**Wall-mounted six-axis painting robot arm**

**Who needs it, and why**
- Paint shops that spray metal and plastic parts with solvent paint. Hand spraying is uneven and puts people in the vapour.
- Booth floors carry the conveyor, so the arm works from the wall.

**What it must do**
- Carry 7 kg at the tool face, with 19.6 N·m about each cross axis of the wrist and 9.8 N·m about the tool axis.
- Reach 1,300 mm from shoulder to wrist centre.
- Swing 80° to either side of plumb; turn the gun 120° either way.
- Arm joints 150°/s, wrist joints 300°/s.
- Return the wrist to within ±0.5 mm.
- Keep its position through a power cut, without a homing run.
- Survive a run into its end stops at full speed and load (ISO 10218-1).

**Where it works**
- Zone 1, gas group IIB, T4, to IEC 60079; overspray and daily solvent wiping.
- Ready to paint 10 minutes after switch-on.

**What it fits**
- Booth seats for a cross beam 400 mm wide, 120 mm high and 2,150 mm long. We supply beam and bracket.
- Bracket at most 700 mm wide and 800 mm high.
- Tool face ISO 9409-1-40-4-M6; paint and air hoses of 6 mm.
- 200 V three-phase, 2.5 kVA; the controller stands outside the booth.

**Limits**
- Arm at most 300 kg without stand, gun and hoses, for the installers' hoist.
- 400 a year.
- Factory cost €22,000 without controller and gun.

**Who makes it**
- A machinery builder with machining, gear cutting, grinding, sheet metal, welding and paint shops. Regular suppliers forge, cast, mould, extrude, press and deliver drives.

The designer's answer:

**What the wall and the load ask of the joints**

I start from estimated masses: lower arm 36 kg, upper arm 26 kg, wrist 6 kg, payload 7 kg. With the arm stretched level, the two arms have their centres about 0.36 and 1.03 m from the shoulder. Wrist and payload together come to 1.60 m, because 19.6 N·m puts the payload's centre 285 mm past the wrist centre. That needs 9.81 × (36 × 0.36 + 26 × 1.03 + 13 × 1.60), or about 590 N·m. The elbow needs about 190 N·m.

The swivel axis stands square to the wall, so gravity loads it most when the arm points sideways. The shoulder sits 250 mm off that axis, which lengthens every lever. The arm then asks about 780 N·m, before the turret's own offset.

**Keeping sparks from the vapour**

Six motors must live in zone 1. A flameproof arm would have to hold an internal explosion of some 0.8 MPa. On the 180 × 166 mm opening over the wrist motors that is about 24 kN. Clean air held at 2 kPa pushes on the same opening with 60 N, so a thin cap and eight M5 screws suffice. I therefore pressurise every chamber that holds a motor or its cables.

Three hoses feed the blind ends: wrist motors, elbow motor and shoulder drum. The air returns through the castings to an exhaust unit at the base. At 70 l/min for 5 min, 350 l pass, about six times the estimated free room.

**Swivel: cables through the middle**

A motor in line with the swivel reducer would be simplest, but it blocks the sheltered way for the harness. I use a hollow cycloidal unit with a fixed tube of 44 mm bore, in which the 20 mm bundle twists. The motor stands 66 mm to the side and drives through 19 and 69 teeth.

- Ratio: 36.75 × 69/19 = 133.5.
- Torque: 8.6 N·m × 133.5 × 0.85 = 975 N·m, within the unit's 980.
- What remains over 780 N·m allows the 110 kg turret a centre of mass 0.18 m off the axis. Where that centre lies has still to be worked out.

Cycloidal units suit the accuracy target. The wrist reaches 1,703 mm from the swivel axis, where one arcminute of lost motion is 0.50 mm. A planetary gearhead with three would give 1.5 mm, more than the whole ±0.5 mm band.

**Shoulder and elbow: motor and reducer in line**

At these joints the cables can pass on the other side, in a loop under a cover. So motor and reducer stand in line, without a gear pair. The shoulder uses the swivel's 1.8 kW motor: 8.6 × 121 × 0.85 = 885 N·m against 590. The elbow has a 750 W motor: 2.4 × 140 × 0.85 = 285 N·m against 190.

The upper arm hangs from one cheek on the elbow reducer's main bearings. A fork would need a second bearing and a cable path round it.

**Three motors behind the elbow**

Motors in the wrist would add about 36 N·m at the elbow, which it could carry. But their cables and purge air would have to cross the roll and bend joints. I put three 400 W motors on a bulkhead in the upper arm and send only shafts forward.

Two motors stand 40 mm either side of the roll axis. Their 60 mm frames leave 20 mm between them, so the third cannot stand on the axis. It sits 61.5 mm behind and drives the centre shaft by a 1:1 toothed belt, which needs no grease in the motor room.

The side shafts are 12 mm thick over their long middle. As a simply supported span of 431 mm, that puts the first critical speed near 7,800 rpm; bend at full speed turns its shaft at 5,900. A plain 10 mm shaft would come to about 6,500.

Strain-wave units give 25, 24 and 11 N·m for roll, bend and twist. The nose's axis lies 85 mm beside the roll axis, so the nose can fold past the housing. The drives are nested: roll also turns the bend and twist trains, and the controller must correct for that.

**Stops that give**

At 180°/s the stretched arm holds ½ × 65 kg·m² × 3.14² = 320 J about the shoulder. Its motor's rotor, 2.2 kg and 65 mm thick, adds about 80 J at 3,630 rpm. Urethane rails on the turret must take both before metal meets. Swivel posts meet at ±92.6°, one of them in a urethane sleeve with a 30 mm wall. Two round buffers stop the elbow.

**Materials and processes at 400 a year**

The arms are closed, hollow and full of air. A sand core leaves that shape; the steel cores of die casting cannot be drawn out of it, and a weldment has long seams to seal. Sand patterns also suit the cost aim at this volume.

- Arms, covers and wrist bodies are A356. Iron at the same walls would weigh about 2.6 times as much.
- Base and turret are ductile iron, close to the wall.
- Bulkhead, hatch, entry plate and cable plates are laser-cut.
- Root ring, roll hub and tool flange are turned; the shafts are ground. Spur gears are hobbed and induction-hardened.
- Hard steel rings lie under the reducer bolts in the lower arm, whose heads would crush the aluminium.

The stand is welded from plate on a closed 400 × 120 × 6 mm beam. The robot's overhang twists it with about 1.2 kN·m, half to each end: some 1.1 MPa. An open channel of that wall would see about 80 MPa.

**Bought parts, cables and hoses**

Motors, reducers, mitre gears, bearings, seals and connectors are bought. Two axes share one motor type and three share another, which serves the cost aim. Gaskets and O-rings are FKM, which bears xylene but swells in the ketones and acetates of many thinners. Samples must soak in the paint shops' own solvents; FFKM would cost far more.

Supply cables end in two flameproof connectors on the base. A potted, current-limited battery keeps the encoders' turn counters alive; it sits under a screw cap on the outside. Paint and air hoses run along the left of the arms to the regulator and trigger valve, then in a free loop to the gun.

**Building and servicing it**

The turret goes on to the base with its reducer; tube, swivel motor and shoulder drive follow. The lower arm comes next, then the upper arm with the elbow reducer already in its cheek. Shaft pack, belt stage and nose are built on the bench. The harness goes in before the covers close.

For service, the bulkhead lifts off three jaw couplings with its motors on it. Two eye bolts carry the finished arm to its bracket.

**Check against the brief**

- Payload and wrist moments: static torque covers the payload, 25, 24 and 11 N·m against 19.6, 19.6 and 9.8. With its whole estimated 6 kg 85 mm off the roll axis, the wrist would add 5.0 N·m there and leave 0.4. Its mass and centre, the nose's pull about the bend axis and the turret's centre of mass must be worked out before roll, bend and swivel count as met. The reducers' bearings under tilting load: to be tested.
- Reach: met, 1,453 mm against 1,300. The arm is straight at 74° of elbow, inside its 100°.
- Swing: met, ±90° against ±80°. Gun turn: met, ±140° against ±120°; from 145° the gun would meet the regulator.
- Speed: met by gearing, against 150 and 300°/s. The swivel gives 179.8°/s at the motor's 4,000 rpm, the other arm joints 180°/s, the wrist 350°/s or more. Under full load: to be tested. Lifting the stretched arm by the swivel at 150°/s takes 780 × 2.62/0.85 = 2.4 kW from a 1.8 kW motor, which it can give only briefly.
- Repeatability: to be tested.
- Position after a power cut: provided for by the battery; to be tested.
- End stops: missed at the shoulder. Swivelled by 60 to 70°, the arm meets the beam at 101°, before its buffer at 109.6°. The other stops: their squeeze must be worked out, then tested. The swivel's posts see some 270 MPa. Normalised C45 yields at about 305 MPa, too near for a blow, so they are of quenched and tempered 42CrMo4, which yields at 750 MPa and costs little more. After a full-speed hit, arms and rear cap must be inspected.
- Overspray and daily wiping: missed. The battery's holder is of ABS, which ketones dissolve; it must be of metal. Urethane buffers and air hoses must soak with the seals, and whatever fails needs another material.
- IIB T4: to be tested and certified. Ready in 10 minutes: purge set to 5 minutes; flow to be tested.
- Beam: met, 400 × 120 × 2,150 mm. Tool face: met, four M6 on a 40 mm circle, with a 25 mm centring bore and a 6 mm dowel hole. Hoses: met, 6 mm. Bracket: met, 616 × 702 mm against 700 × 800.
- Supply: 200 V met. The motors' ratings add up to 5.55 kW, so 2.5 kVA holds only as an average; to be tested. The 2.4 kW lift with its losses exceeds it, which is a miss: can the buyer's supply bear that for a second, or must the controller slow such lifts below the 150°/s asked?
- Mass: about 265 kg, an estimate to be weighed.
- Cost: not costed; it must be, against the €22,000, before release. Sand patterns, laser-cut plates and shared motors serve it.

I accept some weak spots. Beyond 35° of swivel the controller must hold the shoulder under 97°, or the arm can meet the beam. It would strike before its buffer, which must move far enough to stop it short of the beam even when squeezed. How far the 400 J of arm and rotor squeeze it, and so where it must stand, has still to be worked out and tried. The shoulder's limit then drops below the new contact at every swivel, which costs some fold towards the wall. With roll and twist both near their ends in the same sense, the gun hoses wind tightly round the wrist and wear. A worn paint hose can burst, so this is a miss too: roll and twist must each get narrower limits, found by a hose test over the whole range of bend: past 90° it is opposite senses that wind. The turret's heavy section beside the pinion may hide a shrinkage void, so the first castings are X-rayed.

**Changes and tests before release**

The shoulder buffer's new position, the battery's metal holder and the new limits of shoulder, roll and twist are not yet in the model that follows. They hold up its release, and so do the costing and the soak test of seals, buffers and hoses.

design.py (build123d, millimetres) builds the pieces and their assembly, and ends with product, the parts list, where each made piece names the folder of its shop programs. Its other words: bodies: what moves as one, the first standing still; joins: how the copies of a body hold; joints: a tree, each at 0 in the pose drawn; couples: gears, screws, belts and cables; order: each copy with the way it comes from, and how far; show: about six seconds of the product at work; stands: false if it is held, hung or bolted down; mounted: what a wall, door or bench holds; yearly: how many are made in a year; spec: the ratings, loads, sizes and flows of such a product; drives: what moves each axis; tools: tool points with their payload; harnesses: wires and cables with their ends, holds and runs, cut to length. Part 1 of 5:

FILE: design.py
"""Six-axis painting robot, wall-mounted on a bracket, with regulator and spray gun."""
import math
from functools import cache
from typing import NamedTuple

from build123d import *


# ---------------------------------------------------------------- axes
SWIVEL_HEIGHT = 1200.7  # above the gun's air cap
SHOULDER_OUT, SHOULDER_DROP = 500, 250
LOWER_ARM = 725
ELBOW_OFFSET, FOREARM = 200, 700
WRIST_OFFSET, FLANGE_REACH = 85, 110
ROLL_POSE = 25

# ---------------------------------------------------------------- shop sizes
DRAFT = math.tan(math.radians(1.5))
STOCK = 3  # cast on to each machined face
GASKET_SHEET, GASKET = 1.5, 1.2  # FKM, 60 Shore A: as cut, and as squeezed
LEAD_IN = 0.5
EDGE_BREAK = 0.3  # on the cut edges that a hand meets: milled, tumbled or dressed by hand; undrawn
SLIP = 0.04  # comes off a spigot's diameter
M7 = 0.01  # comes off the bore for a ball bearing's outer ring
G6 = 0.01  # goes on the bore for an outer ring that floats
DOWEL_D, DOWEL_SLIP = 6, 6.03  # reamed for the pressed end of a dowel, and for the end that comes apart
# The castings' inside corners lack the foundry's small fillets
PITCH = {3: 0.5, 4: 0.7, 5: 0.8, 6: 1, 8: 1.25, 10: 1.5, 12: 1.75, 16: 2, 20: 1.5}
CLEAR = {3: 3.4, 4: 4.5, 5: 5.5, 6: 6.6, 8: 9, 10: 11, 12: 13.5, 16: 17.5}
HEAD = {3: (5.5, 2.5), 4: (7, 3), 5: (8.5, 4), 6: (10, 5), 8: (13, 6), 10: (16, 8), 12: (18, 10), 16: (24, 14)}  # ISO 4762: head, key
UP = (Align.CENTER, Align.CENTER, Align.MIN)
CUT = Mode.SUBTRACT
CENTRE = [(0, 0)]


# ---------------------------------------------------------------- sketches and features
def polar(r, angle):
    return r * math.cos(math.radians(angle)), r * math.sin(math.radians(angle))


def bolt_circle(d, count, start=0):
    return [polar(d / 2, start + 360 * k / count) for k in range(count)]


def both_x(spots):
    return [(s * x, y) for x, y in spots for s in (1, -1)]


def both_y(spots):
    return [(x, s * y) for x, y in spots for s in (1, -1)]


def level(z, way=1, x=0, y=0):
    """A plane across Z that looks up or down; its own y stays the piece's y."""
    return Plane((x, y, z), (way, 0, 0), (0, 0, way))


def side(x, way=1, y=0, z=0, turn=0):
    """A plane across X; its own x is turned from the piece's y toward z."""
    return Plane((x, y, z), (0, *polar(1, turn)), (way, 0, 0))


def front(y, way=-1, x=0, z=0):
    """A plane across Y; its own y is the piece's z."""
    return Plane((x, y, z), (-way, 0, 0), (0, way, 0))


def slanted(x, y, z, way):
    """A plane along X whose normal is turned from the piece's y toward z."""
    return Plane((x, y, z), (1, 0, 0), (0, *polar(1, way)))


def rounded(corners):
    """The circles (x, y, r) that round a polygon's corners (x, y, r), anticlockwise; r is negative in a hollow corner."""
    circles = []
    for a, b, c in zip(corners[-1:] + corners[:-1], corners, corners[1:] + corners[:1]):
        u, v = (Vector(*a[:2]) - Vector(*b[:2])).normalized(), (Vector(*c[:2]) - Vector(*b[:2])).normalized()
        sine = v.cross(u).Z
        centre = Vector(*b[:2]) + (u + v) * (b[2] / abs(sine))
        circles.append((centre.X, centre.Y, math.copysign(b[2], sine)))
    return circles


def oblong(x0, x1, y0, y1, r):
    return rounded([(x1, y0, r), (x1, y1, r), (x0, y1, r), (x0, y0, r)])


def keyhole(r, half, length, end=30, neck=14):
    """A disc with a tail along +x."""
    x = math.sqrt((r + neck + 0.2) ** 2 - (half + neck) ** 2)
    return [(0, 0, r), (x, -half - neck, -neck), (length - end, end - half, end), (length - end, half - end, end), (x, half + neck, -neck)]


def outline(circles, plane=Plane.XY, inset=0):
    """The face inside a belt of tangents and arcs laid round the circles."""
    circles = [(x, y, r - inset) for x, y, r in circles]
    if len(circles) == 1:
        x, y, r = circles[0]
        return plane * Face(Wire.make_circle(r, Plane((x, y, 0))))
    pairs = list(zip(circles, circles[1:] + circles[:1]))
    ways = [math.degrees(math.atan2(b[1] - a[1], b[0] - a[0]) - math.acos((a[2] - b[2]) / math.dist(a[:2], b[:2]))) for a, b in pairs]
    rim = lambda c, angle: Vector(*c[:2]) + Vector(*polar(c[2], angle))
    edges = []
    for k, (a, b) in enumerate(pairs):
        if a[2]:
            wrap = (ways[k] - ways[k - 1]) % math.copysign(360, a[2])
            edges.append(Edge.make_three_point_arc(*(rim(a, ways[k - 1] + wrap * t) for t in (0, 0.5, 1))))
        edges.append(Edge.make_line(rim(a, ways[k]), rim(b, ways[k])))
    return plane * Face(Wire(edges))


def pad(circles, plane, height, inset=0, mode=Mode.ADD):
    extrude(outline(circles, plane, inset), height, dir=plane.z_dir, mode=mode)


def taper(circles, plane, rows, mode=Mode.ADD):
    """A loft through one outline at rows of (height, inset)."""
    loft([outline(circles, plane.offset(z), inset) for z, inset in rows], ruled=True, mode=mode)


def turned(profile, plane=Plane.XY, mode=Mode.ADD):
    """A revolve of (diameter, z) points about the plane's normal."""
    section = Face(Wire.make_polygon([(d / 2, 0, z) for d, z in profile]))
    revolve(plane * section, Axis(plane.origin, plane.z_dir), mode=mode)


def barrel(d, z0, z1, plane=Plane.XY, mode=Mode.ADD):
    turned([(0, z0), (d, z0), (d, z1), (0, z1)], plane, mode)


class Land(NamedTuple):
    """A milled face inside an outline, as a band of this width."""
    face: Plane
    circles: list
    width: float = 30
    height: float = STOCK + 2


class Seat(NamedTuple):
    """A bored recess, with a lead-in if it is a fit."""
    face: Plane
    d: float
    depth: float
    fit: bool = False


class Countersink(NamedTuple):
    """A lead-in of 30 degrees at the mouth of a bore that an O-ring enters."""
    face: Plane
    d: float
    depth: float

    @property
    def mouth(self):
        return self.d + 2 * self.depth * math.tan(math.radians(30))


class Undercut(NamedTuple):
    """A ring milled round a neck, or in the wall of a bore, below the face."""
    face: Plane
    d: float
    outside: float
    width: float
    in_bore: bool = False


class Groove(NamedTuple):
    """The track of an end mill along a closed path."""
    face: Plane
    path: Wire
    width: float
    depth: float


def band(path, width):
    return Face(path.offset_2d(width / 2), [path.offset_2d(-width / 2)])


GLANDS = {1: (1.3, 0.78), 1.5: (2, 1.15), 2: (3, 1.5)}  # an O-ring's cord: width and depth of its groove, for 20 to 25% of squeeze


class ORing(NamedTuple):
    """Sunk in a face, or centred on its plane round a spigot (side -1) or in a bore (side 1) of diameter d."""
    bore: float
    cord: float
    face: Plane
    d: float = 0
    side: int = 0

    @property
    def mean(self):
        return self.d + self.side * GLANDS[self.cord][1] if self.side else self.bore + self.cord

    @property
    def place(self):
        return self.face.offset(0 if self.side else -GLANDS[self.cord][1] / 2).location

    @property
    def groove(self):
        width, depth = GLANDS[self.cord]
        if self.side < 0:
            return self.d - 2 * depth, self.face.origin.Z - width / 2, self.face.origin.Z + width / 2
        if self.side > 0:
            return Undercut(self.face.offset(width / 2), self.d, self.d + 2 * depth, width, True)
        return Groove(self.face, Wire.make_circle(self.mean / 2), width, depth)


V_RING_GAP, V_RING_FITTED = 2, 8  # the running gap; a V-ring VL is 10.5 wide, and seals at 8 +- 1.5


def v_ring_seat(face, d):
    """A sunk collar that the V-ring is stretched over."""
    return [Seat(face, d + 16, 2), Groove(face.offset(-2), Wire.make_circle(d / 2 + 4), 8, V_RING_FITTED - V_RING_GAP - 2)]


class Slot(NamedTuple):
    """The track of an end mill between two spots."""
    face: Plane
    spots: list
    d: float
    depth: float


def zero_groove(face, r, angle, depth=8):
    """In a joint's rim, cut with its bolt circle. At the axis's zero one gauge key drops into the grooves of both links."""
    return Slot(face, [polar(r + 9, angle), polar(r + 1, angle)], 6, depth)


class Holes(NamedTuple):
    """Holes of one kind: "drill", "flat" (spot face, counterbore), "ream", "tap" (blind) or "nut" (tapped through)."""
    face: Plane
    spots: list
    d: float
    depth: float
    kind: str = "drill"

    def places(self, rise=0):
        return [self.face.location * Pos(x, y, rise) for x, y in self.spots]


def pilot(holes):
    """Diameter and depth of the drill under a thread."""
    return round(holes.d - PITCH[holes.d] + 0.01, 1), holes.depth + 3 * PITCH[holes.d]


def radial(plane, r, angle, z=0):
    """A plane that looks outward from the axis of another."""
    return Plane(plane.location * Plane((*polar(r, angle), z), (0, 0, 1), (*polar(1, angle), 0)).location)


def grease_port(face, length):
    """A thread for a plug or nipple, and the way from it to a reducer."""
    return [Holes(face, CENTRE, 10, 13, "tap"), Holes(face, CENTRE, 8.5, length)] if length > 20 else [Holes(face, CENTRE, 10, length, "nut")]


def machine(cuts):
    """Takes lands, seats, grooves, slots and holes out of the piece being built."""
    for cut in cuts:
        if isinstance(cut, Land):
            pad(cut.circles, cut.face, cut.height, -3, CUT)
        elif isinstance(cut, Seat):
            mouth = [(cut.d, -LEAD_IN), (cut.d + 2 * LEAD_IN, 0), (0, 0)] if cut.fit else [(cut.d, 0), (0, 0)]
            turned([(0, -cut.depth), (cut.d, -cut.depth), *mouth], cut.face, CUT)
        elif isinstance(cut, Countersink):
            turned([(0, -cut.depth), (cut.d, -cut.depth), (cut.mouth, 0), (0, 0)], cut.face, CUT)
        elif isinstance(cut, Undercut):
            turned([(cut.d, 0), (cut.outside, 0), (cut.outside, -cut.width), (cut.d, -cut.width)], cut.face, CUT)
        elif isinstance(cut, Groove):
            extrude(cut.face * band(cut.path, cut.width), cut.depth, dir=-cut.face.z_dir, mode=CUT)
        elif isinstance(cut, Slot):
            pad([(x, y, cut.d / 2) for x, y in cut.spots], cut.face, -cut.depth, mode=CUT)
        else:
            floor = [(0, -cut.depth)]
            if cut.kind == "tap":
                d, depth = pilot(cut)
                floor = [(0, -depth - 0.18 * d), (d, -depth), (d, -cut.depth)]
            with BuildPart(mode=Mode.PRIVATE) as tool:
                turned([*floor, (cut.d, -cut.depth), (cut.d, 0), (0, 0)])
            add([place * tool.part for place in cut.places()], mode=CUT)


# ---------------------------------------------------------------- base (z out of the wall, y up)
BASE_PLATE, BASE_THICK = oblong(-199, 199, -199, 236, 10), 34
BASE_TOP, BASE_ROOF = 119, 95
ENTRY_Y, ENTRY_Z = 233, 68  # the entry box
ENTRY_FACE = front(ENTRY_Y, 1, z=ENTRY_Z)
ENTRY_PLATE, ENTRY_WINDOW = oblong(-112, 112, -46, 46, 10), oblong(-92, 92, -27, 27, 10)
HATCH_D, HATCH_BORE, HATCH_DEPTH = 304, 262, 13
SWIVEL_CARRIER, SWIVEL_SEAT = 170, 115  # hollow cycloidal reducer, size 100C
TUBE_D, TUBE_BORE = 50, 44
CARRIER_RING, TUBE_RING = ORing(75, 2, level(SWIVEL_SEAT)), ORing(47, 1.5, level(BASE_ROOF + 10), TUBE_D, -1)
ANCHOR_HOLES = Holes(level(BASE_THICK - 2), both_x(both_y([(173, 160)])), CLEAR[16], BASE_THICK - 2)
ANCHOR_SEATS = Holes(level(BASE_THICK), ANCHOR_HOLES.spots, 32, 2, "flat")
SWIVEL_CARRIER_HOLES = Holes(level(BASE_ROOF, -1), bolt_circle(140, 9, 90), CLEAR[12], SWIVEL_SEAT - BASE_ROOF)
TUBE_TAPS = Holes(level(BASE_ROOF, -1), bolt_circle(64, 4, 45), 5, 10, "tap")
HATCH_TAPS = Holes(level(HATCH_DEPTH, -1), bolt_circle(284, 8, 22.5), 6, 12, "tap")
ENTRY_TAPS = Holes(ENTRY_FACE, both_x(both_y([(102, 37), (36, 37)])), 6, 10, "tap")
BOARD_FACE, BOARD_SPOTS = level(72, -1, x=-98), both_x(both_y([(16, 40)]))
BOARD_TAPS = Holes(BOARD_FACE, BOARD_SPOTS, 3, 8, "tap")
BASE_CLIP_TAP = Holes(level(62, -1, x=24, y=98), CENTRE, 6, 12, "tap")
BASE_EARTH_TAPS = Holes(level(62, -1), [(-72, 84), (-94, 60)], 6, 12, "tap")  # the supply's earth, and the entry plate's bond
POST_D, POST_HIGH, POST_SUNK, POST_GRIP = 36, 50, 10, 33  # the turret's padded post meets one of the base's at 92.6 degrees
SWIVEL_STOP_TAPS = Holes(level(BASE_TOP - POST_SUNK), both_x([polar(146, -24)]), 16, 26, "tap")


def post_seats(taps):
    return [Seat(Plane(place), POST_D, POST_SUNK, True) for place in taps.places(POST_SUNK)]


BASE_POSTS = [BOARD_TAPS, BASE_CLIP_TAP, BASE_EARTH_TAPS]
BASE_CUTS = [
    Land(level(0, -1), BASE_PLATE, 116), Seat(level(0, -1), HATCH_D + 2, HATCH_DEPTH), Seat(level(BASE_ROOF - STOCK, -1), 166, STOCK),
    *(Holes(post.face.offset(STOCK), post.spots, 20 if post.d > 3 else 14, STOCK, "flat") for post in BASE_POSTS),
    SWIVEL_CARRIER_HOLES, TUBE_TAPS, HATCH_TAPS, *BASE_POSTS,
    Land(level(BASE_TOP), [(0, 0, 168)], 90), Seat(level(BASE_TOP), SWIVEL_CARRIER, BASE_TOP - SWIVEL_SEAT, True),
    CARRIER_RING.groove, Seat(level(SWIVEL_SEAT), TUBE_D, SWIVEL_SEAT - BASE_ROOF, True), Countersink(level(BASE_ROOF, -1), TUBE_D, 1.5),
    ANCHOR_SEATS, ANCHOR_HOLES, *post_seats(SWIVEL_STOP_TAPS), SWIVEL_STOP_TAPS, zero_groove(level(BASE_TOP), 168, 180),
    Land(ENTRY_FACE, oblong(-124, 124, -78, 52, 4), 60), ENTRY_TAPS]


@cache
def base_skin():
    with BuildPart() as skin:
        taper(BASE_PLATE, Plane.XY, [(-STOCK, 0), (BASE_THICK - 2, 1), (BASE_THICK, 3)])
        turned([(0, 20), (376, 20), (374, BASE_THICK + 2), (360, BASE_THICK + 10), (344, BASE_TOP - 6), (334, BASE_TOP + STOCK), (0, BASE_TOP + STOCK)])
        taper(oblong(-122, 122, 60, ENTRY_Y + 4.5, 8), Plane.XY, [(-STOCK, 0), (BASE_TOP - 2, 3)])
    return skin.part


@cache
def base_room():
    roof = BASE_ROOF + 2
    with BuildPart() as room:
        turned([(0, -8), (HATCH_D - 4, -8), (HATCH_D - 4, HATCH_DEPTH - STOCK), (HATCH_BORE, HATCH_DEPTH - STOCK), (HATCH_BORE, roof - 8), (HATCH_BORE - 16, roof), (168, roof),
                (162, BASE_ROOF - STOCK), (TUBE_D - 6, BASE_ROOF - STOCK), (TUBE_D - 6, SWIVEL_SEAT + STOCK), (SWIVEL_CARRIER - 6, SWIVEL_SEAT + STOCK),
                (SWIVEL_CARRIER - 6, BASE_TOP + 8), (0, BASE_TOP + 8)])
        pad(ENTRY_WINDOW, ENTRY_FACE.offset(10), -158)
        for post in BASE_POSTS:
            for place in post.places():
                barrel(18 if post.d > 3 else 12, -40, STOCK, Plane(place), CUT)
    return room.part


def make_base():
    with BuildPart() as base:
        add(base_skin())
        add(base_room(), mode=CUT)
        machine(BASE_CUTS)
    return base.part


# ---------------------------------------------------------------- covers (the joint face on z = 0)
CORD_LAND, CORD_GROOVE, CORD_SECTION = 8, (3, 1.85), (3, 2.5)  # a sponge cord in the middle of a widened rim, squeezed by a quarter
STUD_NECK, STUD_HEAD, STUD_SLIDE = 5.5, 8.5, 8  # DIN 923 M4, and its way along the keyhole


class Cover(NamedTuple):
    """A cast cap: rows of (height, outline, inset), screws (x, y, the way their groove opens), screws that share one wide bay, and studs inside its rim."""
    rows: list
    screws: list
    size: int
    groove: float
    flange: float
    wall: float = 6
    gasket: float = GASKET
    bay: list = []
    studs: list = []

    @property
    def spots(self):
        return [screw[:2] for screw in self.screws + self.bay]

    def recesses(self, grow=0, flare=3):
        ends = lambda x, y, way: [(x, y, self.groove + grow), (x + polar(30, way)[0], y + polar(30, way)[1], self.groove + flare)]
        return [ends(*screw) for screw in self.screws] + [ends(*left) + ends(*right)[::-1] for left, right in zip(self.bay, self.bay[1:])]

    @property
    def rim(self):
        return self.rows[0][1]

    @property
    def cord(self):
        """The middle line of the cord, which passes inside the screws."""
        with BuildSketch(mode=Mode.PRIVATE) as sealed:
            add(outline(self.rim, inset=CORD_LAND / 2 + 3))
            for recess in self.recesses():
                add(outline(recess, inset=-3), mode=CUT)
        return sealed.sketch.face().outer_wire().offset_2d(3)

    @property
    def cuts(self):
        groove = [] if self.gasket else [Groove(level(0, -1), self.cord.rotate(Axis.Z, 180), *CORD_GROOVE)]
        studs = [Holes(level(0, -1), [(-x, y) for x, y in self.studs], 4, 7, "tap")] if self.studs else []
        return [Land(level(0, -1), [(-x, y, r) for x, y, r in self.rim[::-1]]), *groove, *studs,
                Holes(level(0, -1), [(-x, y) for x, y in self.spots], CLEAR[self.size], self.flange + 2), Holes(level(self.flange + 2), self.spots, 2 * self.groove - 1, 2, "flat")]

    def taps(self, face):
        return Holes(face, self.spots, self.size, 2 * self.size + 4, "tap")


def capped(circles, height, rise, inset):
    """Rows of a drafted cap whose top edge is bevelled and softened."""
    lean = (height - rise) * DRAFT
    return [(-STOCK, circles, 0), (height - rise - 2, circles, lean), (height - rise + 1.5, circles, lean + 1),
            (height - 1, circles, inset - 1.5), (height, circles, inset + 1.5)]


def tower_outline(bottom, r):
    return rounded([(92, bottom, r), (92, 158, 72), (-92, 158, 72), (-92, bottom, r)])


def arm_outline(half, fore, back, bevel, heel, r):
    """The upper arm's eight-sided section, drafted both ways from y = 0."""
    xf, xb = half + (fore + bevel[1]) * DRAFT, half - (back - heel[1]) * DRAFT
    right = [(xf - bevel[0], fore, r), (xf, fore + bevel[1], r), (half, 0, 0), (xb, back - heel[1], r), (xb - heel[0], back, r)]
    return rounded(right + [(-x, y, r) for x, y, r in right[::-1]])


def rear_outline(half, fore, back, bevel):
    right = [(half - bevel, fore, 9), (half, fore + bevel, 9), (half, back, 14)]
    return rounded(right + [(-x, y, r) for x, y, r in right[::-1]])


TOWER, EGG = tower_outline(-92, 48), [(0, 0, 120), (85, 0, 76)]
TURRET_CAP = Cover([(-STOCK, TOWER, 0), (12, TOWER, 0.4), (41, tower_outline(-39, 26), 1.2), (44, tower_outline(-36, 24), 4)],
                   [(82, 66, 0), (-82, 66, 180), (82, 7, 0), (-82, 7, 180), (80, -52, -10), (-80, -52, 190), (30, 148, 85), (-30, 148, 95)], 6, 8, 9)
DRUM = Cover(capped(EGG, 142, 16, 19), [(*polar(109, a), a) for a in (88, 130, 180, -130, -88)] + [(108, 61, 70), (108, -61, -70), (150, 0, 0)], 8, 9.5, 10)
# The three keyhole covers have screws only in their tails, so they seat metal to metal over a soft cord. The two cable covers
# also hook into their plates by studs, which keep the joint shut round the disc
SHOULDER_COVER = Cover(capped(keyhole(120, 36, 294, 18), 56, 12, 13), [(212, 28, 90), (212, -28, -90), (278, 27, 80), (278, -27, -80)], 6, 7, 10, gasket=0,
                       studs=[polar(97, a) for a in (50, 110, 180, -110, -50)])
ELBOW_COVER = Cover(capped(keyhole(92, 60, 186), 45, 27, 22), [(102, 49, 90), (102, -49, -90), (175, 22, 0), (175, -22, 0)], 6, 7, 9, 5, gasket=0)
LOOP_COVER = Cover(capped(keyhole(92, 58, 244), 34, 12, 13), [(122, 48, 90), (122, -48, -90), (216, 47, 80), (216, -47, -80)], 6, 7, 9, 5, gasket=0,
                   studs=[polar(72, a) for a in (105, 180, -105)])
REAR_CAP = Cover([(-STOCK, rear_outline(90, -66, 100, 20), 0), (88, rear_outline(88, -61, 98, 20), 0), (96, rear_outline(87.8, -57, 97.8, 18), 0),
                  (134, rear_outline(87, -29, 97, 9), 0), (140, rear_outline(87, -26, 97, 9), 5)],
                 [(82, -12, 0), (-82, -12, 180), (82, 58, 0), (-82, 58, 180), (50, 92, 90), (-50, 92, 90)], 5, 6.5, 7, 5, bay=[(-49, -59, -90), (49, -59, -90)])


@cache
def cover_skin(name):
    cover = COVERS[name]
    top = cover.rows[-1][0] + 1
    with BuildPart() as skin:
        loft([outline(circles, level(z), inset) for z, circles, inset in cover.rows], ruled=True)
        for recess in cover.recesses():
            taper(recess, Plane.XY, [(cover.flange + 2, 0), (top, -0.02 * top)], CUT)
    return skin.part


@cache
def cover_room(name):
    cover = COVERS[name]
    mouth = [(-STOCK - 5, 0)] if cover.gasket else [(-STOCK - 5, CORD_LAND - cover.wall), (4, CORD_LAND - cover.wall), (10, 0.3)]
    rows = [(z, cover.rim, inset) for z, inset in mouth] + [(z - cover.wall * (1 if z > cover.rows[-1][0] - 7 else 0.45), c, i) for z, c, i in cover.rows[1:]]
    with BuildPart() as room:
        loft([outline(circles, level(z), min(inset + cover.wall, min(c[2] for c in circles if c[2] > 0) - 1)) for z, circles, inset in rows], ruled=True)
        top = rows[-1][0] + 1
        for recess in cover.recesses(4, 8):
            taper(recess, Plane.XY, [(-10, 0), (top, -0.02 * top)], CUT)
        for x, y in cover.studs:
            pad([(x, y, 5), (1.3 * x, 1.3 * y, 7)], level(-10), 22, mode=CUT)
    return room.part


COVERS = {"turret": TURRET_CAP, "drum": DRUM, "shoulder": SHOULDER_COVER, "elbow": ELBOW_COVER, "loop": LOOP_COVER, "rear": REAR_CAP}


def cast_cover(name):
    with BuildPart() as cover:
        add(cover_skin(name))
        add(cover_room(name), mode=CUT)
        machine(COVERS[name].cuts)
    return cover.part


def make_turret_cap():
    return cast_cover("turret")


def make_shoulder_drum():
    return cast_cover("drum")


def make_shoulder_cable_cover():
    return cast_cover("shoulder")


def make_elbow_motor_cover():
    return cast_cover("elbow")


def make_elbow_cable_cover():
    return cast_cover("loop")


def make_rear_cap():
    return cast_cover("rear")


# ---------------------------------------------------------------- turret (the base's frame)
SKIRT_D, SKIRT_Z, SWIVEL_PILOT = 256, 162, 199
DECK_LOW, DECK_HIGH, TOWER_TOP, TURRET_WALL = 175, 320, 455, 10
DECK_CORNERS = [(160, -268, 30), (208, -10, 40), (132, 240, 26), (-40, 240, 130), (-160, 130, 90), (-160, -40, 40), (-84, -112, 12), (-84, -268, 24)]
DECK = rounded(DECK_CORNERS)
DECK_ROWS = [(DECK_LOW, 0), (DECK_HIGH - 10, 3.5), (DECK_HIGH - 3, 6), (DECK_HIGH, 13)]
SWIVEL_MODULE, SWIVEL_PINION_TEETH, CENTRE_GEAR_TEETH = 1.5, 19, 69
SWIVEL_MOTOR_Y = SWIVEL_MODULE * (SWIVEL_PINION_TEETH + CENTRE_GEAR_TEETH) / 2
SWIVEL_MOTOR_FACE = level(300, y=SWIVEL_MOTOR_Y)
GEAR_ROOF, TURRET_FLOOR = 222, 234
RING_LEFT, RING_RIGHT, EGG_TURN = 56, 148, -25
SHOULDER = dict(y=-SHOULDER_DROP, z=SHOULDER_OUT)
RING_FACE, DRUM_FACE = side(RING_LEFT, -1, **SHOULDER), side(RING_RIGHT, **SHOULDER, turn=EGG_TURN)
SHOULDER_MOTOR_FACE = side(96, **SHOULDER, turn=EGG_TURN)
SHOULDER_PILOT = 160  # cycloidal reducer, size 100N
DUCT_FACE = side(-88, -1, **SHOULDER, turn=-25)
DUCT_PAD, DUCT_WINDOW = oblong(182, 294, -36, 36, 18), oblong(218, 268, -17, 17, 14)
LEG = rounded([(-264, 300, 14), (-30, 300, 14), (-72, 440, 16), (-130, 500, 30), (-264, 500, 14)])
SWIVEL_CASE_TAPS = Holes(level(SKIRT_Z, -1), bolt_circle(233, 14), 10, 21, "tap")
SWIVEL_MOTOR_TAPS = Holes(SWIVEL_MOTOR_FACE, bolt_circle(145, 4, 45), 8, 17, "nut")
SHOULDER_CASE_TAPS = Holes(RING_FACE, bolt_circle(174, 16), 8, 18, "tap")
SHOULDER_MOTOR_TAPS = Holes(SHOULDER_MOTOR_FACE, bolt_circle(145, 4, 45), 8, 16, "nut")
SHOULDER_PLATE_TAPS = Holes(DUCT_FACE, both_y([(245, 22.5)]), 5, 10, "tap")
DUCT_CLIP_TAP = Holes(DUCT_FACE, [(193, 18)], 6, 13, "tap")
TURRET_CLIP_TAP = Holes(level(262, x=24, y=-48), CENTRE, 6, 12, "tap")
DECK_CLIP_TAP = Holes(level(DECK_HIGH, x=-124, y=96), CENTRE, 6, 10, "tap")
GATE_PAD, GATE_LAND = oblong(24, 104, 220, 244, 3), Land(level(DECK_LOW + 20, -1), oblong(-114, -14, 244, 270, 7), 10, 22)
TURRET_STOP_R = 175
TURRET_STOP_TAP = Holes(level(SKIRT_Z + POST_SUNK, -1, y=TURRET_STOP_R), CENTRE, 16, 26, "tap")
PINION_JOURNAL, PINION_SEAT = 35, Seat(level(243, y=SWIVEL_MOTOR_Y), 41.98, 13, True)  # 42 N7, for a drawn cup HK3512
FIXTURE_TAPS = Holes(level(TURRET_FLOOR), both_x([(58, -14), (52, -46)]), 6, TURRET_FLOOR - GEAR_ROOF, "nut")  # plugged
SWIVEL_PORTS = [grease_port(radial(level(204), 139, 222), 53), grease_port(side(-159.5, -1, y=20, z=204, turn=90), 77)]  # filler and outlet
RING_PORT = grease_port(radial(side(86, **SHOULDER), 121.5, 180), 69)  # the shoulder's outlet
# A sling through both eyes hangs over the centre of mass, with the base square to the wall
EYE_TAP, SIDE_EYE_TAP = (Holes(face, CENTRE, 10, 18, "tap") for face in (level(470, x=112, y=-84), side(-109, -1, y=62, z=408, turn=90)))
SWIVEL_CASE_RING, SHOULDER_CASE_RING = ORing(195, 2, level(SKIRT_Z + 6), SWIVEL_PILOT, -1), ORing(156, 2, level(RING_LEFT + 6), SHOULDER_PILOT, -1)
# The hub's lug meets one buffer at 109.6 degrees, the arm the other at -67.5. Each is meant to take the 320 J of the stretched arm at full speed before metal meets; how far that squeezes it has still to be worked out
BUFFER_X, BUFFER_LEAN = -9, 11
LUG_BUFFER, ARM_BUFFER = (oblong(-42, 42, -half, half, 3) for half in (20, 15))
BUFFER_HIGH, BUFFER_BACKING, BUFFER_SPOTS = 29, 4, both_x([(30, 0)])
BUFFER_TAPS = [Holes(slanted(BUFFER_X, *seat), BUFFER_SPOTS, 6, 12, "tap") for seat in ((-126.5, 402, 180 - BUFFER_LEAN), (-107.5, 441, 120))]
SWIVEL_CASE_SEAT, SHOULDER_CASE_SEAT = Seat(level(SKIRT_Z, -1), SWIVEL_PILOT, 21, True), Seat(RING_FACE, SHOULDER_PILOT, 24, True)
TURRET_DRILLED = [*SWIVEL_PORTS[0], *SWIVEL_PORTS[1], *RING_PORT, *BUFFER_TAPS]
TURRET_CUTS = [
    Land(level(SKIRT_Z, -1), [(0, 0, SKIRT_D / 2)], 34), SWIVEL_CASE_SEAT, Countersink(level(SKIRT_Z, -1), SWIVEL_PILOT, 2),
    Seat(level(GEAR_ROOF, -1), 72, 8, True), SWIVEL_CASE_TAPS, GATE_LAND, zero_groove(level(DECK_LOW, -1), 160, 0),
    Seat(TURRET_STOP_TAP.face.offset(POST_SUNK + STOCK), 70, STOCK), *post_seats(TURRET_STOP_TAP), TURRET_STOP_TAP,
    Land(level(TOWER_TOP), TOWER), Holes(SWIVEL_MOTOR_FACE.offset(STOCK), SWIVEL_MOTOR_TAPS.spots, 24, STOCK, "flat"),
    Seat(SWIVEL_MOTOR_FACE.offset(STOCK), 130, STOCK), Seat(SWIVEL_MOTOR_FACE, 110, 7, True), PINION_SEAT, SWIVEL_MOTOR_TAPS,
    TURRET_CAP.taps(level(TOWER_TOP)), TURRET_CLIP_TAP, EYE_TAP, DECK_CLIP_TAP, FIXTURE_TAPS,
    Seat(RING_FACE.offset(STOCK), 204, STOCK), SHOULDER_CASE_SEAT, Seat(RING_FACE.offset(-24), 110, 16, True), SHOULDER_CASE_TAPS,
    Countersink(RING_FACE, SHOULDER_PILOT, 1.5), zero_groove(RING_FACE, 121, -90, 14), Seat(SIDE_EYE_TAP.face.offset(STOCK + 1), 28, STOCK + 1), SIDE_EYE_TAP,
    Land(DUCT_FACE, DUCT_PAD, 38), SHOULDER_COVER.taps(DUCT_FACE)._replace(depth=14), SHOULDER_PLATE_TAPS, DUCT_CLIP_TAP,
    Land(DRUM_FACE, EGG), Seat(SHOULDER_MOTOR_FACE.offset(STOCK), 174, STOCK), SHOULDER_MOTOR_TAPS, DRUM.taps(DRUM_FACE)]


def buffer_rib():
    _, y, z = BUFFER_TAPS[0].face.origin
    lean = math.tan(math.radians(BUFFER_LEAN))
    with BuildPart() as rib:
        loft([outline(oblong(BUFFER_X - half, BUFFER_X + half, y + (height - z) * lean, -84, 3), level(height)) for height, half in ((DECK_HIGH - 4, 46), (TOWER_TOP - 1, 42))], ruled=True)
        split(bisect_by=BUFFER_TAPS[1].face, keep=Keep.BOTTOM)
    return rib.part


@cache
def turret_skin():
    with BuildPart() as skin:
        taper(DECK, Plane.XY, DECK_ROWS)
        turned([(0, SKIRT_Z - STOCK), (SKIRT_D, SKIRT_Z - STOCK), (SKIRT_D + 2, DECK_LOW + 1), (0, DECK_LOW + 1)])
        turned([(0, POST_SUNK + STOCK), (62, POST_SUNK + STOCK), (66, -4), (0, -4)], TURRET_STOP_TAP.face)
        taper([(0, TURRET_STOP_R, 28), (0, 100, 50)], Plane.XY, [(SKIRT_Z + 2, 1), (DECK_LOW + 2, 0)])
        taper(TOWER, Plane.XY, [(DECK_HIGH - 5, -22), (DECK_HIGH + 10, -16), (385, -13), (TOWER_TOP - 22, -1), (TOWER_TOP + STOCK, 0)])
        taper(LEG, side(0), [(RING_LEFT + 3, 4), (RING_LEFT + 7, 0), (RING_RIGHT - 14, 0), (RING_RIGHT - 6, 8)])
        root = [(0, 0, 122), (60, 0, 70)]
        loft([outline(c, DRUM_FACE.offset(z)) for c, z in ((root, RING_LEFT + 1 - RING_RIGHT), (EGG, -24), (EGG, STOCK))], ruled=True)
        taper(GATE_PAD, level(DECK_LOW), [(0, 0), (19, 0.5)])
        barrel(198, -4, STOCK, RING_FACE)
        turned([(0, -44), (34, -44), (32, 0), (0, 0)], EYE_TAP.face)
        x, y, z = SIDE_EYE_TAP.face.origin
        taper(oblong(x - 2, x + 22, y - 18, y + 18, 3), Plane.XY, [(DECK_HIGH - 4, -3), (z + 18, 0)])
        add(buffer_rib())
        pad(oblong(160, 298 + STUD_SLIDE, -42, 42, 22), DUCT_FACE.offset(-1), 40, mode=CUT)  # recess for the cable cover
        pad(DUCT_PAD, DUCT_FACE.offset(STOCK), -26)
    return skin.part


@cache
def turret_room():
    wall, table = TURRET_WALL, SWIVEL_MOTOR_FACE
    with BuildPart() as room:
        taper(DECK, Plane.XY, [(DECK_LOW + wall, wall + 5), (DECK_LOW + wall + 5, wall), (DECK_HIGH - wall - 6, wall + 3.5), (DECK_HIGH - wall, wall + 10)])
        pad(rounded([(72, -72, 30), (72, 138, 26), (-72, 138, 26), (-72, -72, 30)]), level(300), TOWER_TOP + 8 - 300)
        taper(TOWER, Plane.XY, [(DECK_HIGH + 2, 24), (DECK_HIGH + 5, 3), (DECK_HIGH + 12, -2), (385, 1), (TOWER_TOP - 34, 11), (TOWER_TOP - 22, 24)])
        pad(LEG, side(RING_LEFT + 14), RING_RIGHT - RING_LEFT - 32, wall + 1)
        pad(oblong(RING_LEFT + 14, RING_RIGHT - 18, -253, -45, 0), level(295), 20)
        pad(oblong(50, 72, -66, -42, 0), level(295), 30)  # blunts the deck where the cores of leg and tower meet
        barrel(200, -38, 0, RING_FACE, CUT)  # web between reducer and motor
        pad(EGG, DRUM_FACE.offset(8), -30, 21)
        loft([outline(c, DRUM_FACE.offset(z), 21) for c, z in (([(0, 0, 121), (72, 0, 74)], -54), (EGG, -22))], ruled=True)
        barrel(168, -4, STOCK, SHOULDER_MOTOR_FACE, CUT)
        turned([(0, 8), (SHOULDER_PILOT - 6, 8), (SHOULDER_PILOT - 6, -21), (104, -21), (104, -50), (0, -50)], RING_FACE)
        for place in DRUM.taps(DRUM_FACE).places():
            barrel(18, -30, 0, Plane(place), CUT)
        turned([(0, 0), (70, 0), (70, -17), (36, -24), (32, -41), (0, -41)], TURRET_STOP_TAP.face, CUT)
        barrel(26, -30, 0, SIDE_EYE_TAP.face, CUT)
        for _, way in SWIVEL_PORTS:
            pad(oblong(-24, 11, -11, 11, 5), way.face, -way.depth, mode=CUT)  # ribs
        barrel(26, -32, 0, EYE_TAP.face, CUT)
        barrel(20, -20, 0, DECK_CLIP_TAP.face, CUT)
        taper(oblong(182, 294 + STUD_SLIDE, -36, 36, 18), DUCT_FACE, [(-20, 1), (-10, -14), (20, -15)], CUT)
        pad(DUCT_WINDOW, DUCT_FACE.offset(8), -45)
        turned([(0, 170), (SKIRT_D, 170), (SKIRT_D - 2, 194), (204, 198), (192, TURRET_FLOOR - 6), (180, TURRET_FLOOR), (0, TURRET_FLOOR)], mode=CUT)  # gear chamber
        turned([(0, -92), (60, -92), (60, -34), (84, -17), (0, -17)], table, CUT)
        pad(oblong(-82, 82, -64, 82, 14), table.offset(-17), 15, mode=CUT)  # motor table
        for x in (-79, 79):
            pad(oblong(x - 5, x + 5, -60, 60, 4), table.offset(-15), 30, mode=CUT)
        barrel(126, -4, STOCK, table, CUT)
        for place in SWIVEL_MOTOR_TAPS.places():
            barrel(20, -4, STOCK, Plane(place), CUT)
        barrel(18, -32, 0, TURRET_CLIP_TAP.face, CUT)
        turned([(0, 150), (SWIVEL_PILOT - 6, 150), (SWIVEL_PILOT - 6, 180), (178, 180), (174, GEAR_ROOF - 4), (166, GEAR_ROOF),
                (TUBE_D + 6, GEAR_ROOF), (TUBE_D + 6, TURRET_FLOOR + 5), (0, TURRET_FLOOR + 5)])
        turned([(0, -85), (38, -85), (38, -57), (46, -57), (46, -4), (104, -4), (104, 8), (0, 8)], table)
    return room.part


def make_turret():
    with BuildPart() as turret:
        add(turret_skin())
        add(turret_room(), mode=CUT)
        machine(TURRET_CUTS + TURRET_DRILLED)
    return turret.part


# ---------------------------------------------------------------- lower arm (origin on the shoulder axis, z to the elbow)
HUB_D, HUB_LEFT, HUB_RIGHT, ARM_WALL = 242, -86, 54, 8
BARREL_D, BARREL_LEFT, BARREL_RIGHT = 184, -26, 92
BEAM_ROWS = [  # z, left, right, half depth; and the relief of the upper face, which clears the turret cap while the buffer gives
    (40, -74, 50, 92, 2), (130, -74, 52, 81, 8), (240, -74, 58, 72, 16), (400, -72, 62, 63, 5), (550, -70, 63, 61, 0), (630, -70, 64, 66, 0), (700, -70, 64, 76, 0)]
HUB_FACE, HUB_BACK, HUB_WEB = side(HUB_RIGHT), side(HUB_LEFT, -1), side(-18, -1)
ELBOW = dict(z=LOWER_ARM, turn=-90)
BARREL_FACE, BARREL_BACK = side(BARREL_RIGHT, **ELBOW), side(BARREL_LEFT, -1, **ELBOW)
ELBOW_MOTOR_FACE, LOOP_FACE = side(-9, **ELBOW), side(-131, -1, **ELBOW)
LOOP_PAD, LOOP_WINDOW = oblong(102, 244, -58, 58, 28), oblong(146, 228, -34, 34, 18)
SHOULDER_CARRIER, ELBOW_CARRIER, HUB_PAD_D = 140, 118, 146
SHOULDER_CARRIER_HOLES = Holes(side(0), bolt_circle(115, 12, 15), CLEAR[10], 18)
ELBOW_CARRIER_HOLES = Holes(BARREL_BACK.offset(-3), [polar(51, a + b) for a in range(0, 360, 90) for b in (-14, 14)], CLEAR[8], 14)
ELBOW_MOTOR_TAPS = Holes(BARREL_BACK.offset(-3), bolt_circle(90, 4, 45), 6, 14, "nut")
HUB_CLIP_TAP = Holes(side(-46, -1, y=-21, z=88), CENTRE, 6, 12, "tap")
ELBOW_PLATE_TAPS = Holes(LOOP_FACE, both_y([(170, 44)]), 5, 11, "tap")
ELBOW_CLIP_TAP = Holes(LOOP_FACE, [(122, 16)], 6, 13, "tap")
LIP_SEAL_SEAT, SHOULDER_COLLAR = Seat(side(22), 185, 10, True), 216  # for the oil seal on the reducer's case, and for the V-ring
SHOULDER_WEB_RINGS = [CARRIER_RING._replace(face=side(0)), ORing(130, 2, side(0))]  # inside and outside the bolts
ELBOW_WEB_RING = CARRIER_RING._replace(face=ELBOW_CARRIER_HOLES.face)
HUB_PORT = grease_port(radial(side(8.5), HUB_D / 2, 240), 35)  # the shoulder's filler
ARM_SIDE_TAPS = Holes(side(63), both_x([(30, 450)]), 6, 10, "tap")
ARM_CLIP_TAPS = [Holes(side(x, -1, z=z, turn=-90), CENTRE, 6, 10, "tap") for x, z in ((-72.5, 284), (-70.5, 439))]
CLIP_LAND = oblong(-24, 8, -8, 8, 7)
# The rear cap meets one of the elbow's buffers at 100.4 degrees; it stands in a pocket of the upper face, with room to bulge
ELBOW_BUFFER_D, ELBOW_BUFFER_HIGH, ELBOW_BUFFER_STUD, BUFFER_POCKET = 40, 30, 8, 56
STRETCH_BUFFER_TAP = Holes(front(43, 1, x=-3, z=556), CENTRE, ELBOW_BUFFER_STUD, 14, "tap")
LOWER_ARM_CUTS = [
    *(Land(tap.face, CLIP_LAND, 8) for tap in ARM_CLIP_TAPS), *ARM_CLIP_TAPS,
    Land(LOOP_FACE, LOOP_PAD, 50), LOOP_COVER.taps(LOOP_FACE), ELBOW_PLATE_TAPS, ELBOW_CLIP_TAP,
    Land(HUB_BACK, [(0, 0, HUB_D / 2)]), *v_ring_seat(HUB_BACK, SHOULDER_COLLAR), Seat(HUB_WEB.offset(STOCK), HUB_PAD_D, STOCK), HUB_CLIP_TAP,
    Seat(BARREL_BACK.offset(STOCK), BARREL_D + 4, STOCK), Seat(BARREL_BACK, ELBOW_CARRIER, 3, True), Seat(BARREL_BACK.offset(-3), 70, 17, True),
    ELBOW_WEB_RING.groove, ELBOW_CARRIER_HOLES, ELBOW_MOTOR_TAPS, zero_groove(BARREL_BACK, BARREL_D / 2, -90),
    Land(BARREL_FACE, ELBOW_COVER.rim), ELBOW_COVER.taps(BARREL_FACE), Seat(ELBOW_MOTOR_FACE.offset(STOCK), 128, STOCK),
    Seat(HUB_FACE.offset(STOCK + 2), HUB_D + 8, STOCK + 2), Seat(LIP_SEAL_SEAT.face.offset(STOCK), 197, STOCK), LIP_SEAL_SEAT, Seat(side(4), SHOULDER_CARRIER, 4, True),
    *(seal.groove for seal in SHOULDER_WEB_RINGS), SHOULDER_CARRIER_HOLES, ARM_SIDE_TAPS, zero_groove(HUB_FACE, HUB_D / 2, 90, 4)]


def beam_section(z, left, right, half, relief, inset=0):
    x0, x1, y, r = left + inset, right - inset, half - inset, 26 - inset
    lean, top = y * DRAFT, y - relief
    return outline(rounded([(x1, 0, 0), (x1 - lean, top, r), (x0 + lean, top, r), (x0, 0, 0), (x0 + lean, -y, r), (x1 - lean, -y, r)]), level(z))


@cache
def lower_arm_skin():
    with BuildPart() as skin:
        loft([beam_section(*row) for row in BEAM_ROWS])
        taper(LOOP_PAD, LOOP_FACE, [(-83, 1), (STOCK, 0)])
        barrel(BARREL_D + 10, 0, 120, BARREL_BACK, CUT)  # room for the upper arm's cheek
        barrel(HUB_D, HUB_LEFT - STOCK, HUB_RIGHT + STOCK, side(0))
        lug = [(*polar(95, 130), 25), (*polar(128, 146), 15), (*polar(60, 172), 83), (*polar(128, 198), 15), (*polar(95, 214), 25)]
        taper(lug, side(0), [(-36, 6), (-30, 0), (16, 0), (22, 6)])
        pad(ELBOW_COVER.rim, BARREL_FACE.offset(STOCK), -60)
        barrel(BARREL_D, -70, STOCK, BARREL_BACK)
        taper([(0, 0, BUFFER_POCKET / 2)], STRETCH_BUFFER_TAP.face, [(0, 0), (ELBOW_BUFFER_HIGH, -2)], CUT)
    return skin.part


@cache
def lower_arm_room():
    with BuildPart() as room:
        loft([beam_section(*row, ARM_WALL) for row in BEAM_ROWS])
        barrel(HUB_D - 10, -16, 70, side(0), CUT)
        barrel(HUB_PAD_D, -4, STOCK, HUB_WEB, CUT)  # carries the bolt ring all round
        barrel(BARREL_D + 26, -10, 120, BARREL_BACK, CUT)
        turned([(0, -15), (BARREL_D - 30, -15), (BARREL_D - 20, -20), (BARREL_D - 20, -130), (0, -130)], BARREL_BACK)
        barrel(122, -20, 0, BARREL_BACK, CUT)
        turned([(0, 8), (ELBOW_CARRIER - 6, 8), (ELBOW_CARRIER - 6, 0), (64, 0), (64, -30), (0, -30)], BARREL_BACK)
        pad(oblong(40, 164, -38, 38, 16), BARREL_FACE.offset(8), -70)
        pad(LOOP_WINDOW, LOOP_FACE.offset(8), -93)
        turned([(0, HUB_LEFT - 8), (208, HUB_LEFT - 8), (208, -24), (192, -16), (HUB_PAD_D, -16), (140, -21), (0, -21)], side(0))
        turned([(0, 3), (SHOULDER_CARRIER - 6, 3), (SHOULDER_CARRIER - 6, 4), (178, 4), (179, 25), (200, 25), (202, HUB_RIGHT + 8), (0, HUB_RIGHT + 8)], side(0))
        pad(rounded([(58, 84, 4), (100, 84, 4), (100, 170, 4), (65, 170, 4), (54, 126, 20)]), side(HUB_LEFT), HUB_RIGHT - HUB_LEFT, mode=CUT)  # backs the wall that meets the buffer
        turned([(0, -24), (20, -24), (28, -ARM_WALL), (BUFFER_POCKET + ARM_WALL, -ARM_WALL), (BUFFER_POCKET + 2 * ARM_WALL, 0),
                (BUFFER_POCKET + 2 * ARM_WALL + 2, 15), (0, 15)], STRETCH_BUFFER_TAP.face, CUT)  # the pocket's wall, and the boss for its buffer's stud
        barrel(18, -34, 0, HUB_CLIP_TAP.face, CUT)
        for place in [p for tap in (ARM_SIDE_TAPS, *ARM_CLIP_TAPS) for p in tap.places()]:
            barrel(18, -20, 0, Plane(place), CUT)
    return room.part


def make_lower_arm():
    with BuildPart() as arm:
        add(lower_arm_skin())
        add(lower_arm_room(), mode=CUT)
        machine(LOWER_ARM_CUTS + HUB_PORT + [STRETCH_BUFFER_TAP])
    return arm.part


# ---------------------------------------------------------------- upper arm (origin on the roll axis, level with the elbow)
HOUSING_TOP, FOREARM_END, BULKHEAD_Z, GEAR_FLOOR = 22, -575, -48, -503

ARM_ROWS = [  # z, half width, front, back, front bevel, back bevel, radius
    (HOUSING_TOP + STOCK, 91, -66, 100, (20, 20), (7, 7), 6), (-4, 91, -66, 100, (20, 20), (7, 7), 6), (-58, 91, -65, 142, (20, 19), (5, 5), 5),
    (-172, 91, -63, 42, (20, 17), (5, 5), 5), (-182, 89, -59, 38, (19, 16), (5, 5), 5), (-198, 75, -30, 37, (8, 8), (5, 5), 5),
    (-207, 70, -22, 37, (5, 5), (5, 5), 5), (-220, 69, -19, 37, (4, 4), (5, 5), 4), (-452, 69, -21, 25, (4, 4), (5, 5), 4),
    (-461, 69.5, -27, 32, (7, 7), (6, 6), 5), (-478, 72, -60, 68, (38, 44), (12, 12), 6), (FOREARM_END - STOCK, 72, -60, 66, (38, 44), (12, 12), 6)]
ROOM_ROWS = [
    (HOUSING_TOP + 8, 84, -59, 94, (17, 17), (5, 5), 4), (-70, 84, -58, 98, (17, 17), (5, 5), 4), (-100, 84, -58, 94, (17, 17), (5, 5), 4), (-170, 84, -56, 34, (17, 15), (5, 5), 4),
    (-200, 62, -17, 29, (5, 5), (5, 5), 4), (-228, 54, -13.5, 29, (3, 3), (4, 4), 3), (GEAR_FLOOR - 10, 54, -14, 14, (8, 8), (8, 8), 3)]
RIB_ROWS = [(-472, -21.2), (-177, -18.6)]  # z, and the front of the forearm that the rib blends into
CHEEK_FACE, CHEEK_BACK = side(-29, y=ELBOW_OFFSET), side(LOOP_FACE.origin.X + V_RING_GAP, -1, y=ELBOW_OFFSET)
ELBOW_PILOT = 133  # cycloidal reducer, size 42N
ELBOW_SEAL_SEAT, ELBOW_COLLAR, CHEEK_POCKET = Seat(CHEEK_FACE, 170, 8, True), 156, 29  # for the oil seal, the V-ring and the cable loop
WRIST_MODULE, WRIST_PINION_TEETH, WRIST_GEAR_TEETH = 1, 38, 42
BELT_PITCH, BELT_WIDE, BELT_TEETH, PULLEY_TEETH = 3, 9, 75, 34  # HTD 225-3M-9
SHAFT_X, TWIST_MOTOR_Y = WRIST_MODULE * (WRIST_PINION_TEETH + WRIST_GEAR_TEETH) / 2, BELT_PITCH * (BELT_TEETH - PULLEY_TEETH) / 2
GEAR_CASE_BORE = 100
ELBOW_CASE_TAPS = Holes(CHEEK_FACE.offset(-33), bolt_circle(147, 16, 11.25), 6, 14, "tap")
CHEEK_CLIP_TAP = Holes(CHEEK_BACK.offset(-CHEEK_POCKET), [(-42, -16)], 6, 8, "nut")
CHEEK_PORTS = [grease_port(radial(CHEEK_FACE, BARREL_D / 2, angle, -depth), length) for angle, depth, length in ((-60, 58, 27), (65, 15, 12))]  # filler and outlet
GEAR_GREASE_TAPS = Holes(side(72), [(12, -545), (12, -560)], 6, 22, "nut")
BULKHEAD_TAPS = Holes(level(BULKHEAD_Z), both_x([(48, -40), (52, 48)]), 5, 12, "tap")
PLATE_TAPS = Holes(level(GEAR_FLOOR, -1), both_x(both_y([(20, 27)])), 5, 11, "tap")
PLATE_DOWELS = Holes(PLATE_TAPS.face, both_y([(0, 32)]), DOWEL_D, 9, "ream")
ROOT_TAPS = Holes(level(FOREARM_END, -1), both_x(both_y([polar(58, 32), polar(58, 58)])), 5, 12, "tap")
ACCESS_TAP = Holes(front(-64, z=-83), CENTRE, 20, 12, "nut")  # on the jaws of the centre shaft's coupling, which are lined up through it
FOREARM_TAPS = Holes(front(-21), both_x([(58, -252), (58, -405)]), 5, 10, "tap")
HOUSING_TAPS = Holes(side(91), [(-21, -73), (72, -78), (-21, -160)], 5, 8, "tap")
HOUSING_CLIP_TAPS = [Holes(side(-90, -1, y=-8, z=z), CENTRE, 6, 9, "tap") for z in (-84, -160)]
REGULATOR_TAPS = Holes(front(-60), [(26, -494), (20, -512)], 4, 8, "tap")
FOLD_BUFFER_TAP = STRETCH_BUFFER_TAP._replace(face=slanted(0, 116, -124, 9))  # the elbow's other buffer meets the lower arm at -84.7 degrees
SCALLOPS = [*(Slot(level(FOREARM_END, -1), [(86 * s, -3), (76 * s, -3)], 18, 27) for s in (1, -1)),  # round the forearm's end
            Holes(REGULATOR_TAPS.face, both_x([(44, -553)]), 18, 16, "flat"), Land(side(69.5), oblong(23, 57, -578, -551, 7), 16)]
UPPER_ARM_CUTS = [
    Seat(CHEEK_FACE.offset(STOCK + 1), BARREL_D + 6, STOCK + 1), Seat(CHEEK_FACE, 162, 33), ELBOW_SEAL_SEAT, Seat(CHEEK_FACE.offset(-33), ELBOW_PILOT, 30, True), ELBOW_CASE_TAPS,
    zero_groove(CHEEK_FACE, BARREL_D / 2, 90), HOUSING_TAPS, GEAR_GREASE_TAPS,
    Land(CHEEK_BACK, [(0, 0, BARREL_D / 2)]), *v_ring_seat(CHEEK_BACK, ELBOW_COLLAR), CHEEK_CLIP_TAP,
    *(Land(tap.face, CLIP_LAND, 8) for tap in HOUSING_CLIP_TAPS), *HOUSING_CLIP_TAPS,
    Land(level(HOUSING_TOP), REAR_CAP.rim), REAR_CAP.taps(level(HOUSING_TOP)),
    Holes(level(BULKHEAD_Z + STOCK), BULKHEAD_TAPS.spots, 20, STOCK, "flat"), BULKHEAD_TAPS,
    Land(level(FOREARM_END, -1), oblong(-72, 72, -66, 66, 16), 40), Seat(level(FOREARM_END, -1), GEAR_CASE_BORE, GEAR_FLOOR - FOREARM_END, True),
    *(Seat(level(FOREARM_END, -1, x), 44, GEAR_FLOOR - FOREARM_END) for x in (SHAFT_X, -SHAFT_X)), PLATE_TAPS, PLATE_DOWELS, ROOT_TAPS, *SCALLOPS,
    Holes(ACCESS_TAP.face.offset(2), CENTRE, 27, 2, "flat"), ACCESS_TAP, FOREARM_TAPS, REGULATOR_TAPS]


def rib_outline(fore):
    right = [(11, -31, 14), (21, fore - 0.8, 12), (30, fore + 1.2, 1), (24, 20, 3), (14, 44, 6)]
    return rounded(right + [(-x, y, r) for x, y, r in right[::-1]])


@cache
def upper_arm_skin():
    with BuildPart() as skin:
        loft([outline(arm_outline(*row), level(z)) for z, *row in ARM_ROWS], ruled=True)
        loft([outline(rib_outline(fore), level(z)) for z, fore in RIB_ROWS], ruled=True)
        barrel(132, FOREARM_END - STOCK, FOREARM_END + 8)
        loft([outline(oblong(x, -40, z, 14, 8), front(y)) for y, x, z in ((20, -84, -50), (84, -123, -58), (150, -123, -58))], ruled=True)  # neck of the cheek
        seat = FOLD_BUFFER_TAP.face
        loft([outline([(0, 0, ELBOW_BUFFER_D / 2)], face, -rim) for face, rim in ((slanted(0, 50, seat.origin.Z, 0), 4), (seat, 2))], ruled=True)  # boss on the sloping back
        barrel(BARREL_D + 14, 0, 140, CHEEK_FACE, CUT)  # room for the lower arm's barrel
        barrel(BARREL_D, CHEEK_BACK.origin.X - CHEEK_FACE.origin.X - STOCK, STOCK, CHEEK_FACE)
    return skin.part


@cache
def upper_arm_room():
    with BuildPart() as room:
        loft([outline(arm_outline(*row), level(z)) for z, *row in ROOM_ROWS], ruled=True)
        for x, y, way in REAR_CAP.screws + REAR_CAP.bay:
            dx, dy = polar(20, way)
            pad([(x, y, 8), (x + dx, y + dy, 14)], level(2), 40, mode=CUT)
        for x, y in BULKHEAD_TAPS.spots:
            pad([(x, y, 10), (2 * x, 1.3 * y, 14)], level(BULKHEAD_Z - 20), 18, mode=CUT)
            barrel(17, -4, STOCK, level(BULKHEAD_Z, 1, x, y), CUT)
        barrel(34, -12, 0, ACCESS_TAP.face, CUT)
        for place in [p for tap in (HOUSING_TAPS, *HOUSING_CLIP_TAPS) for p in tap.places()]:
            barrel(12, -17, 0, Plane(place), CUT)
        pad(oblong(-5, 5, 0, 30, 2), HOUSING_CLIP_TAPS[1].face, -14, mode=CUT)  # a rib feeds the lower clip's boss
        barrel(GEAR_CASE_BORE - 6, FOREARM_END - 8, GEAR_FLOOR - STOCK)
        pad([(-SHAFT_X, 0, 19), (SHAFT_X, 0, 19)], level(GEAR_FLOOR - STOCK), FOREARM_END - GEAR_FLOOR - 4)
        turned([(0, 8), (156, 8), (156, -30), (ELBOW_PILOT - 6, -30), (ELBOW_PILOT - 6, -60), (110, -60), (108, -63), (0, -63)], CHEEK_FACE)
        turned([(0, 8), (148, 8), (146, 4 - CHEEK_POCKET), (138, -CHEEK_POCKET), (0, -CHEEK_POCKET)], CHEEK_BACK)
        loft([outline(oblong(x0, x1, z - 15, z + 15, 7), front(y)) for y, x0, x1, z in
              ((48, -92, -70, -18), (88, -117, -76, -14), (118, -118, -90, -6), (127, -118, -98, -4), (142, -118, -100.5, -3))], ruled=True)  # cable way
    return room.part
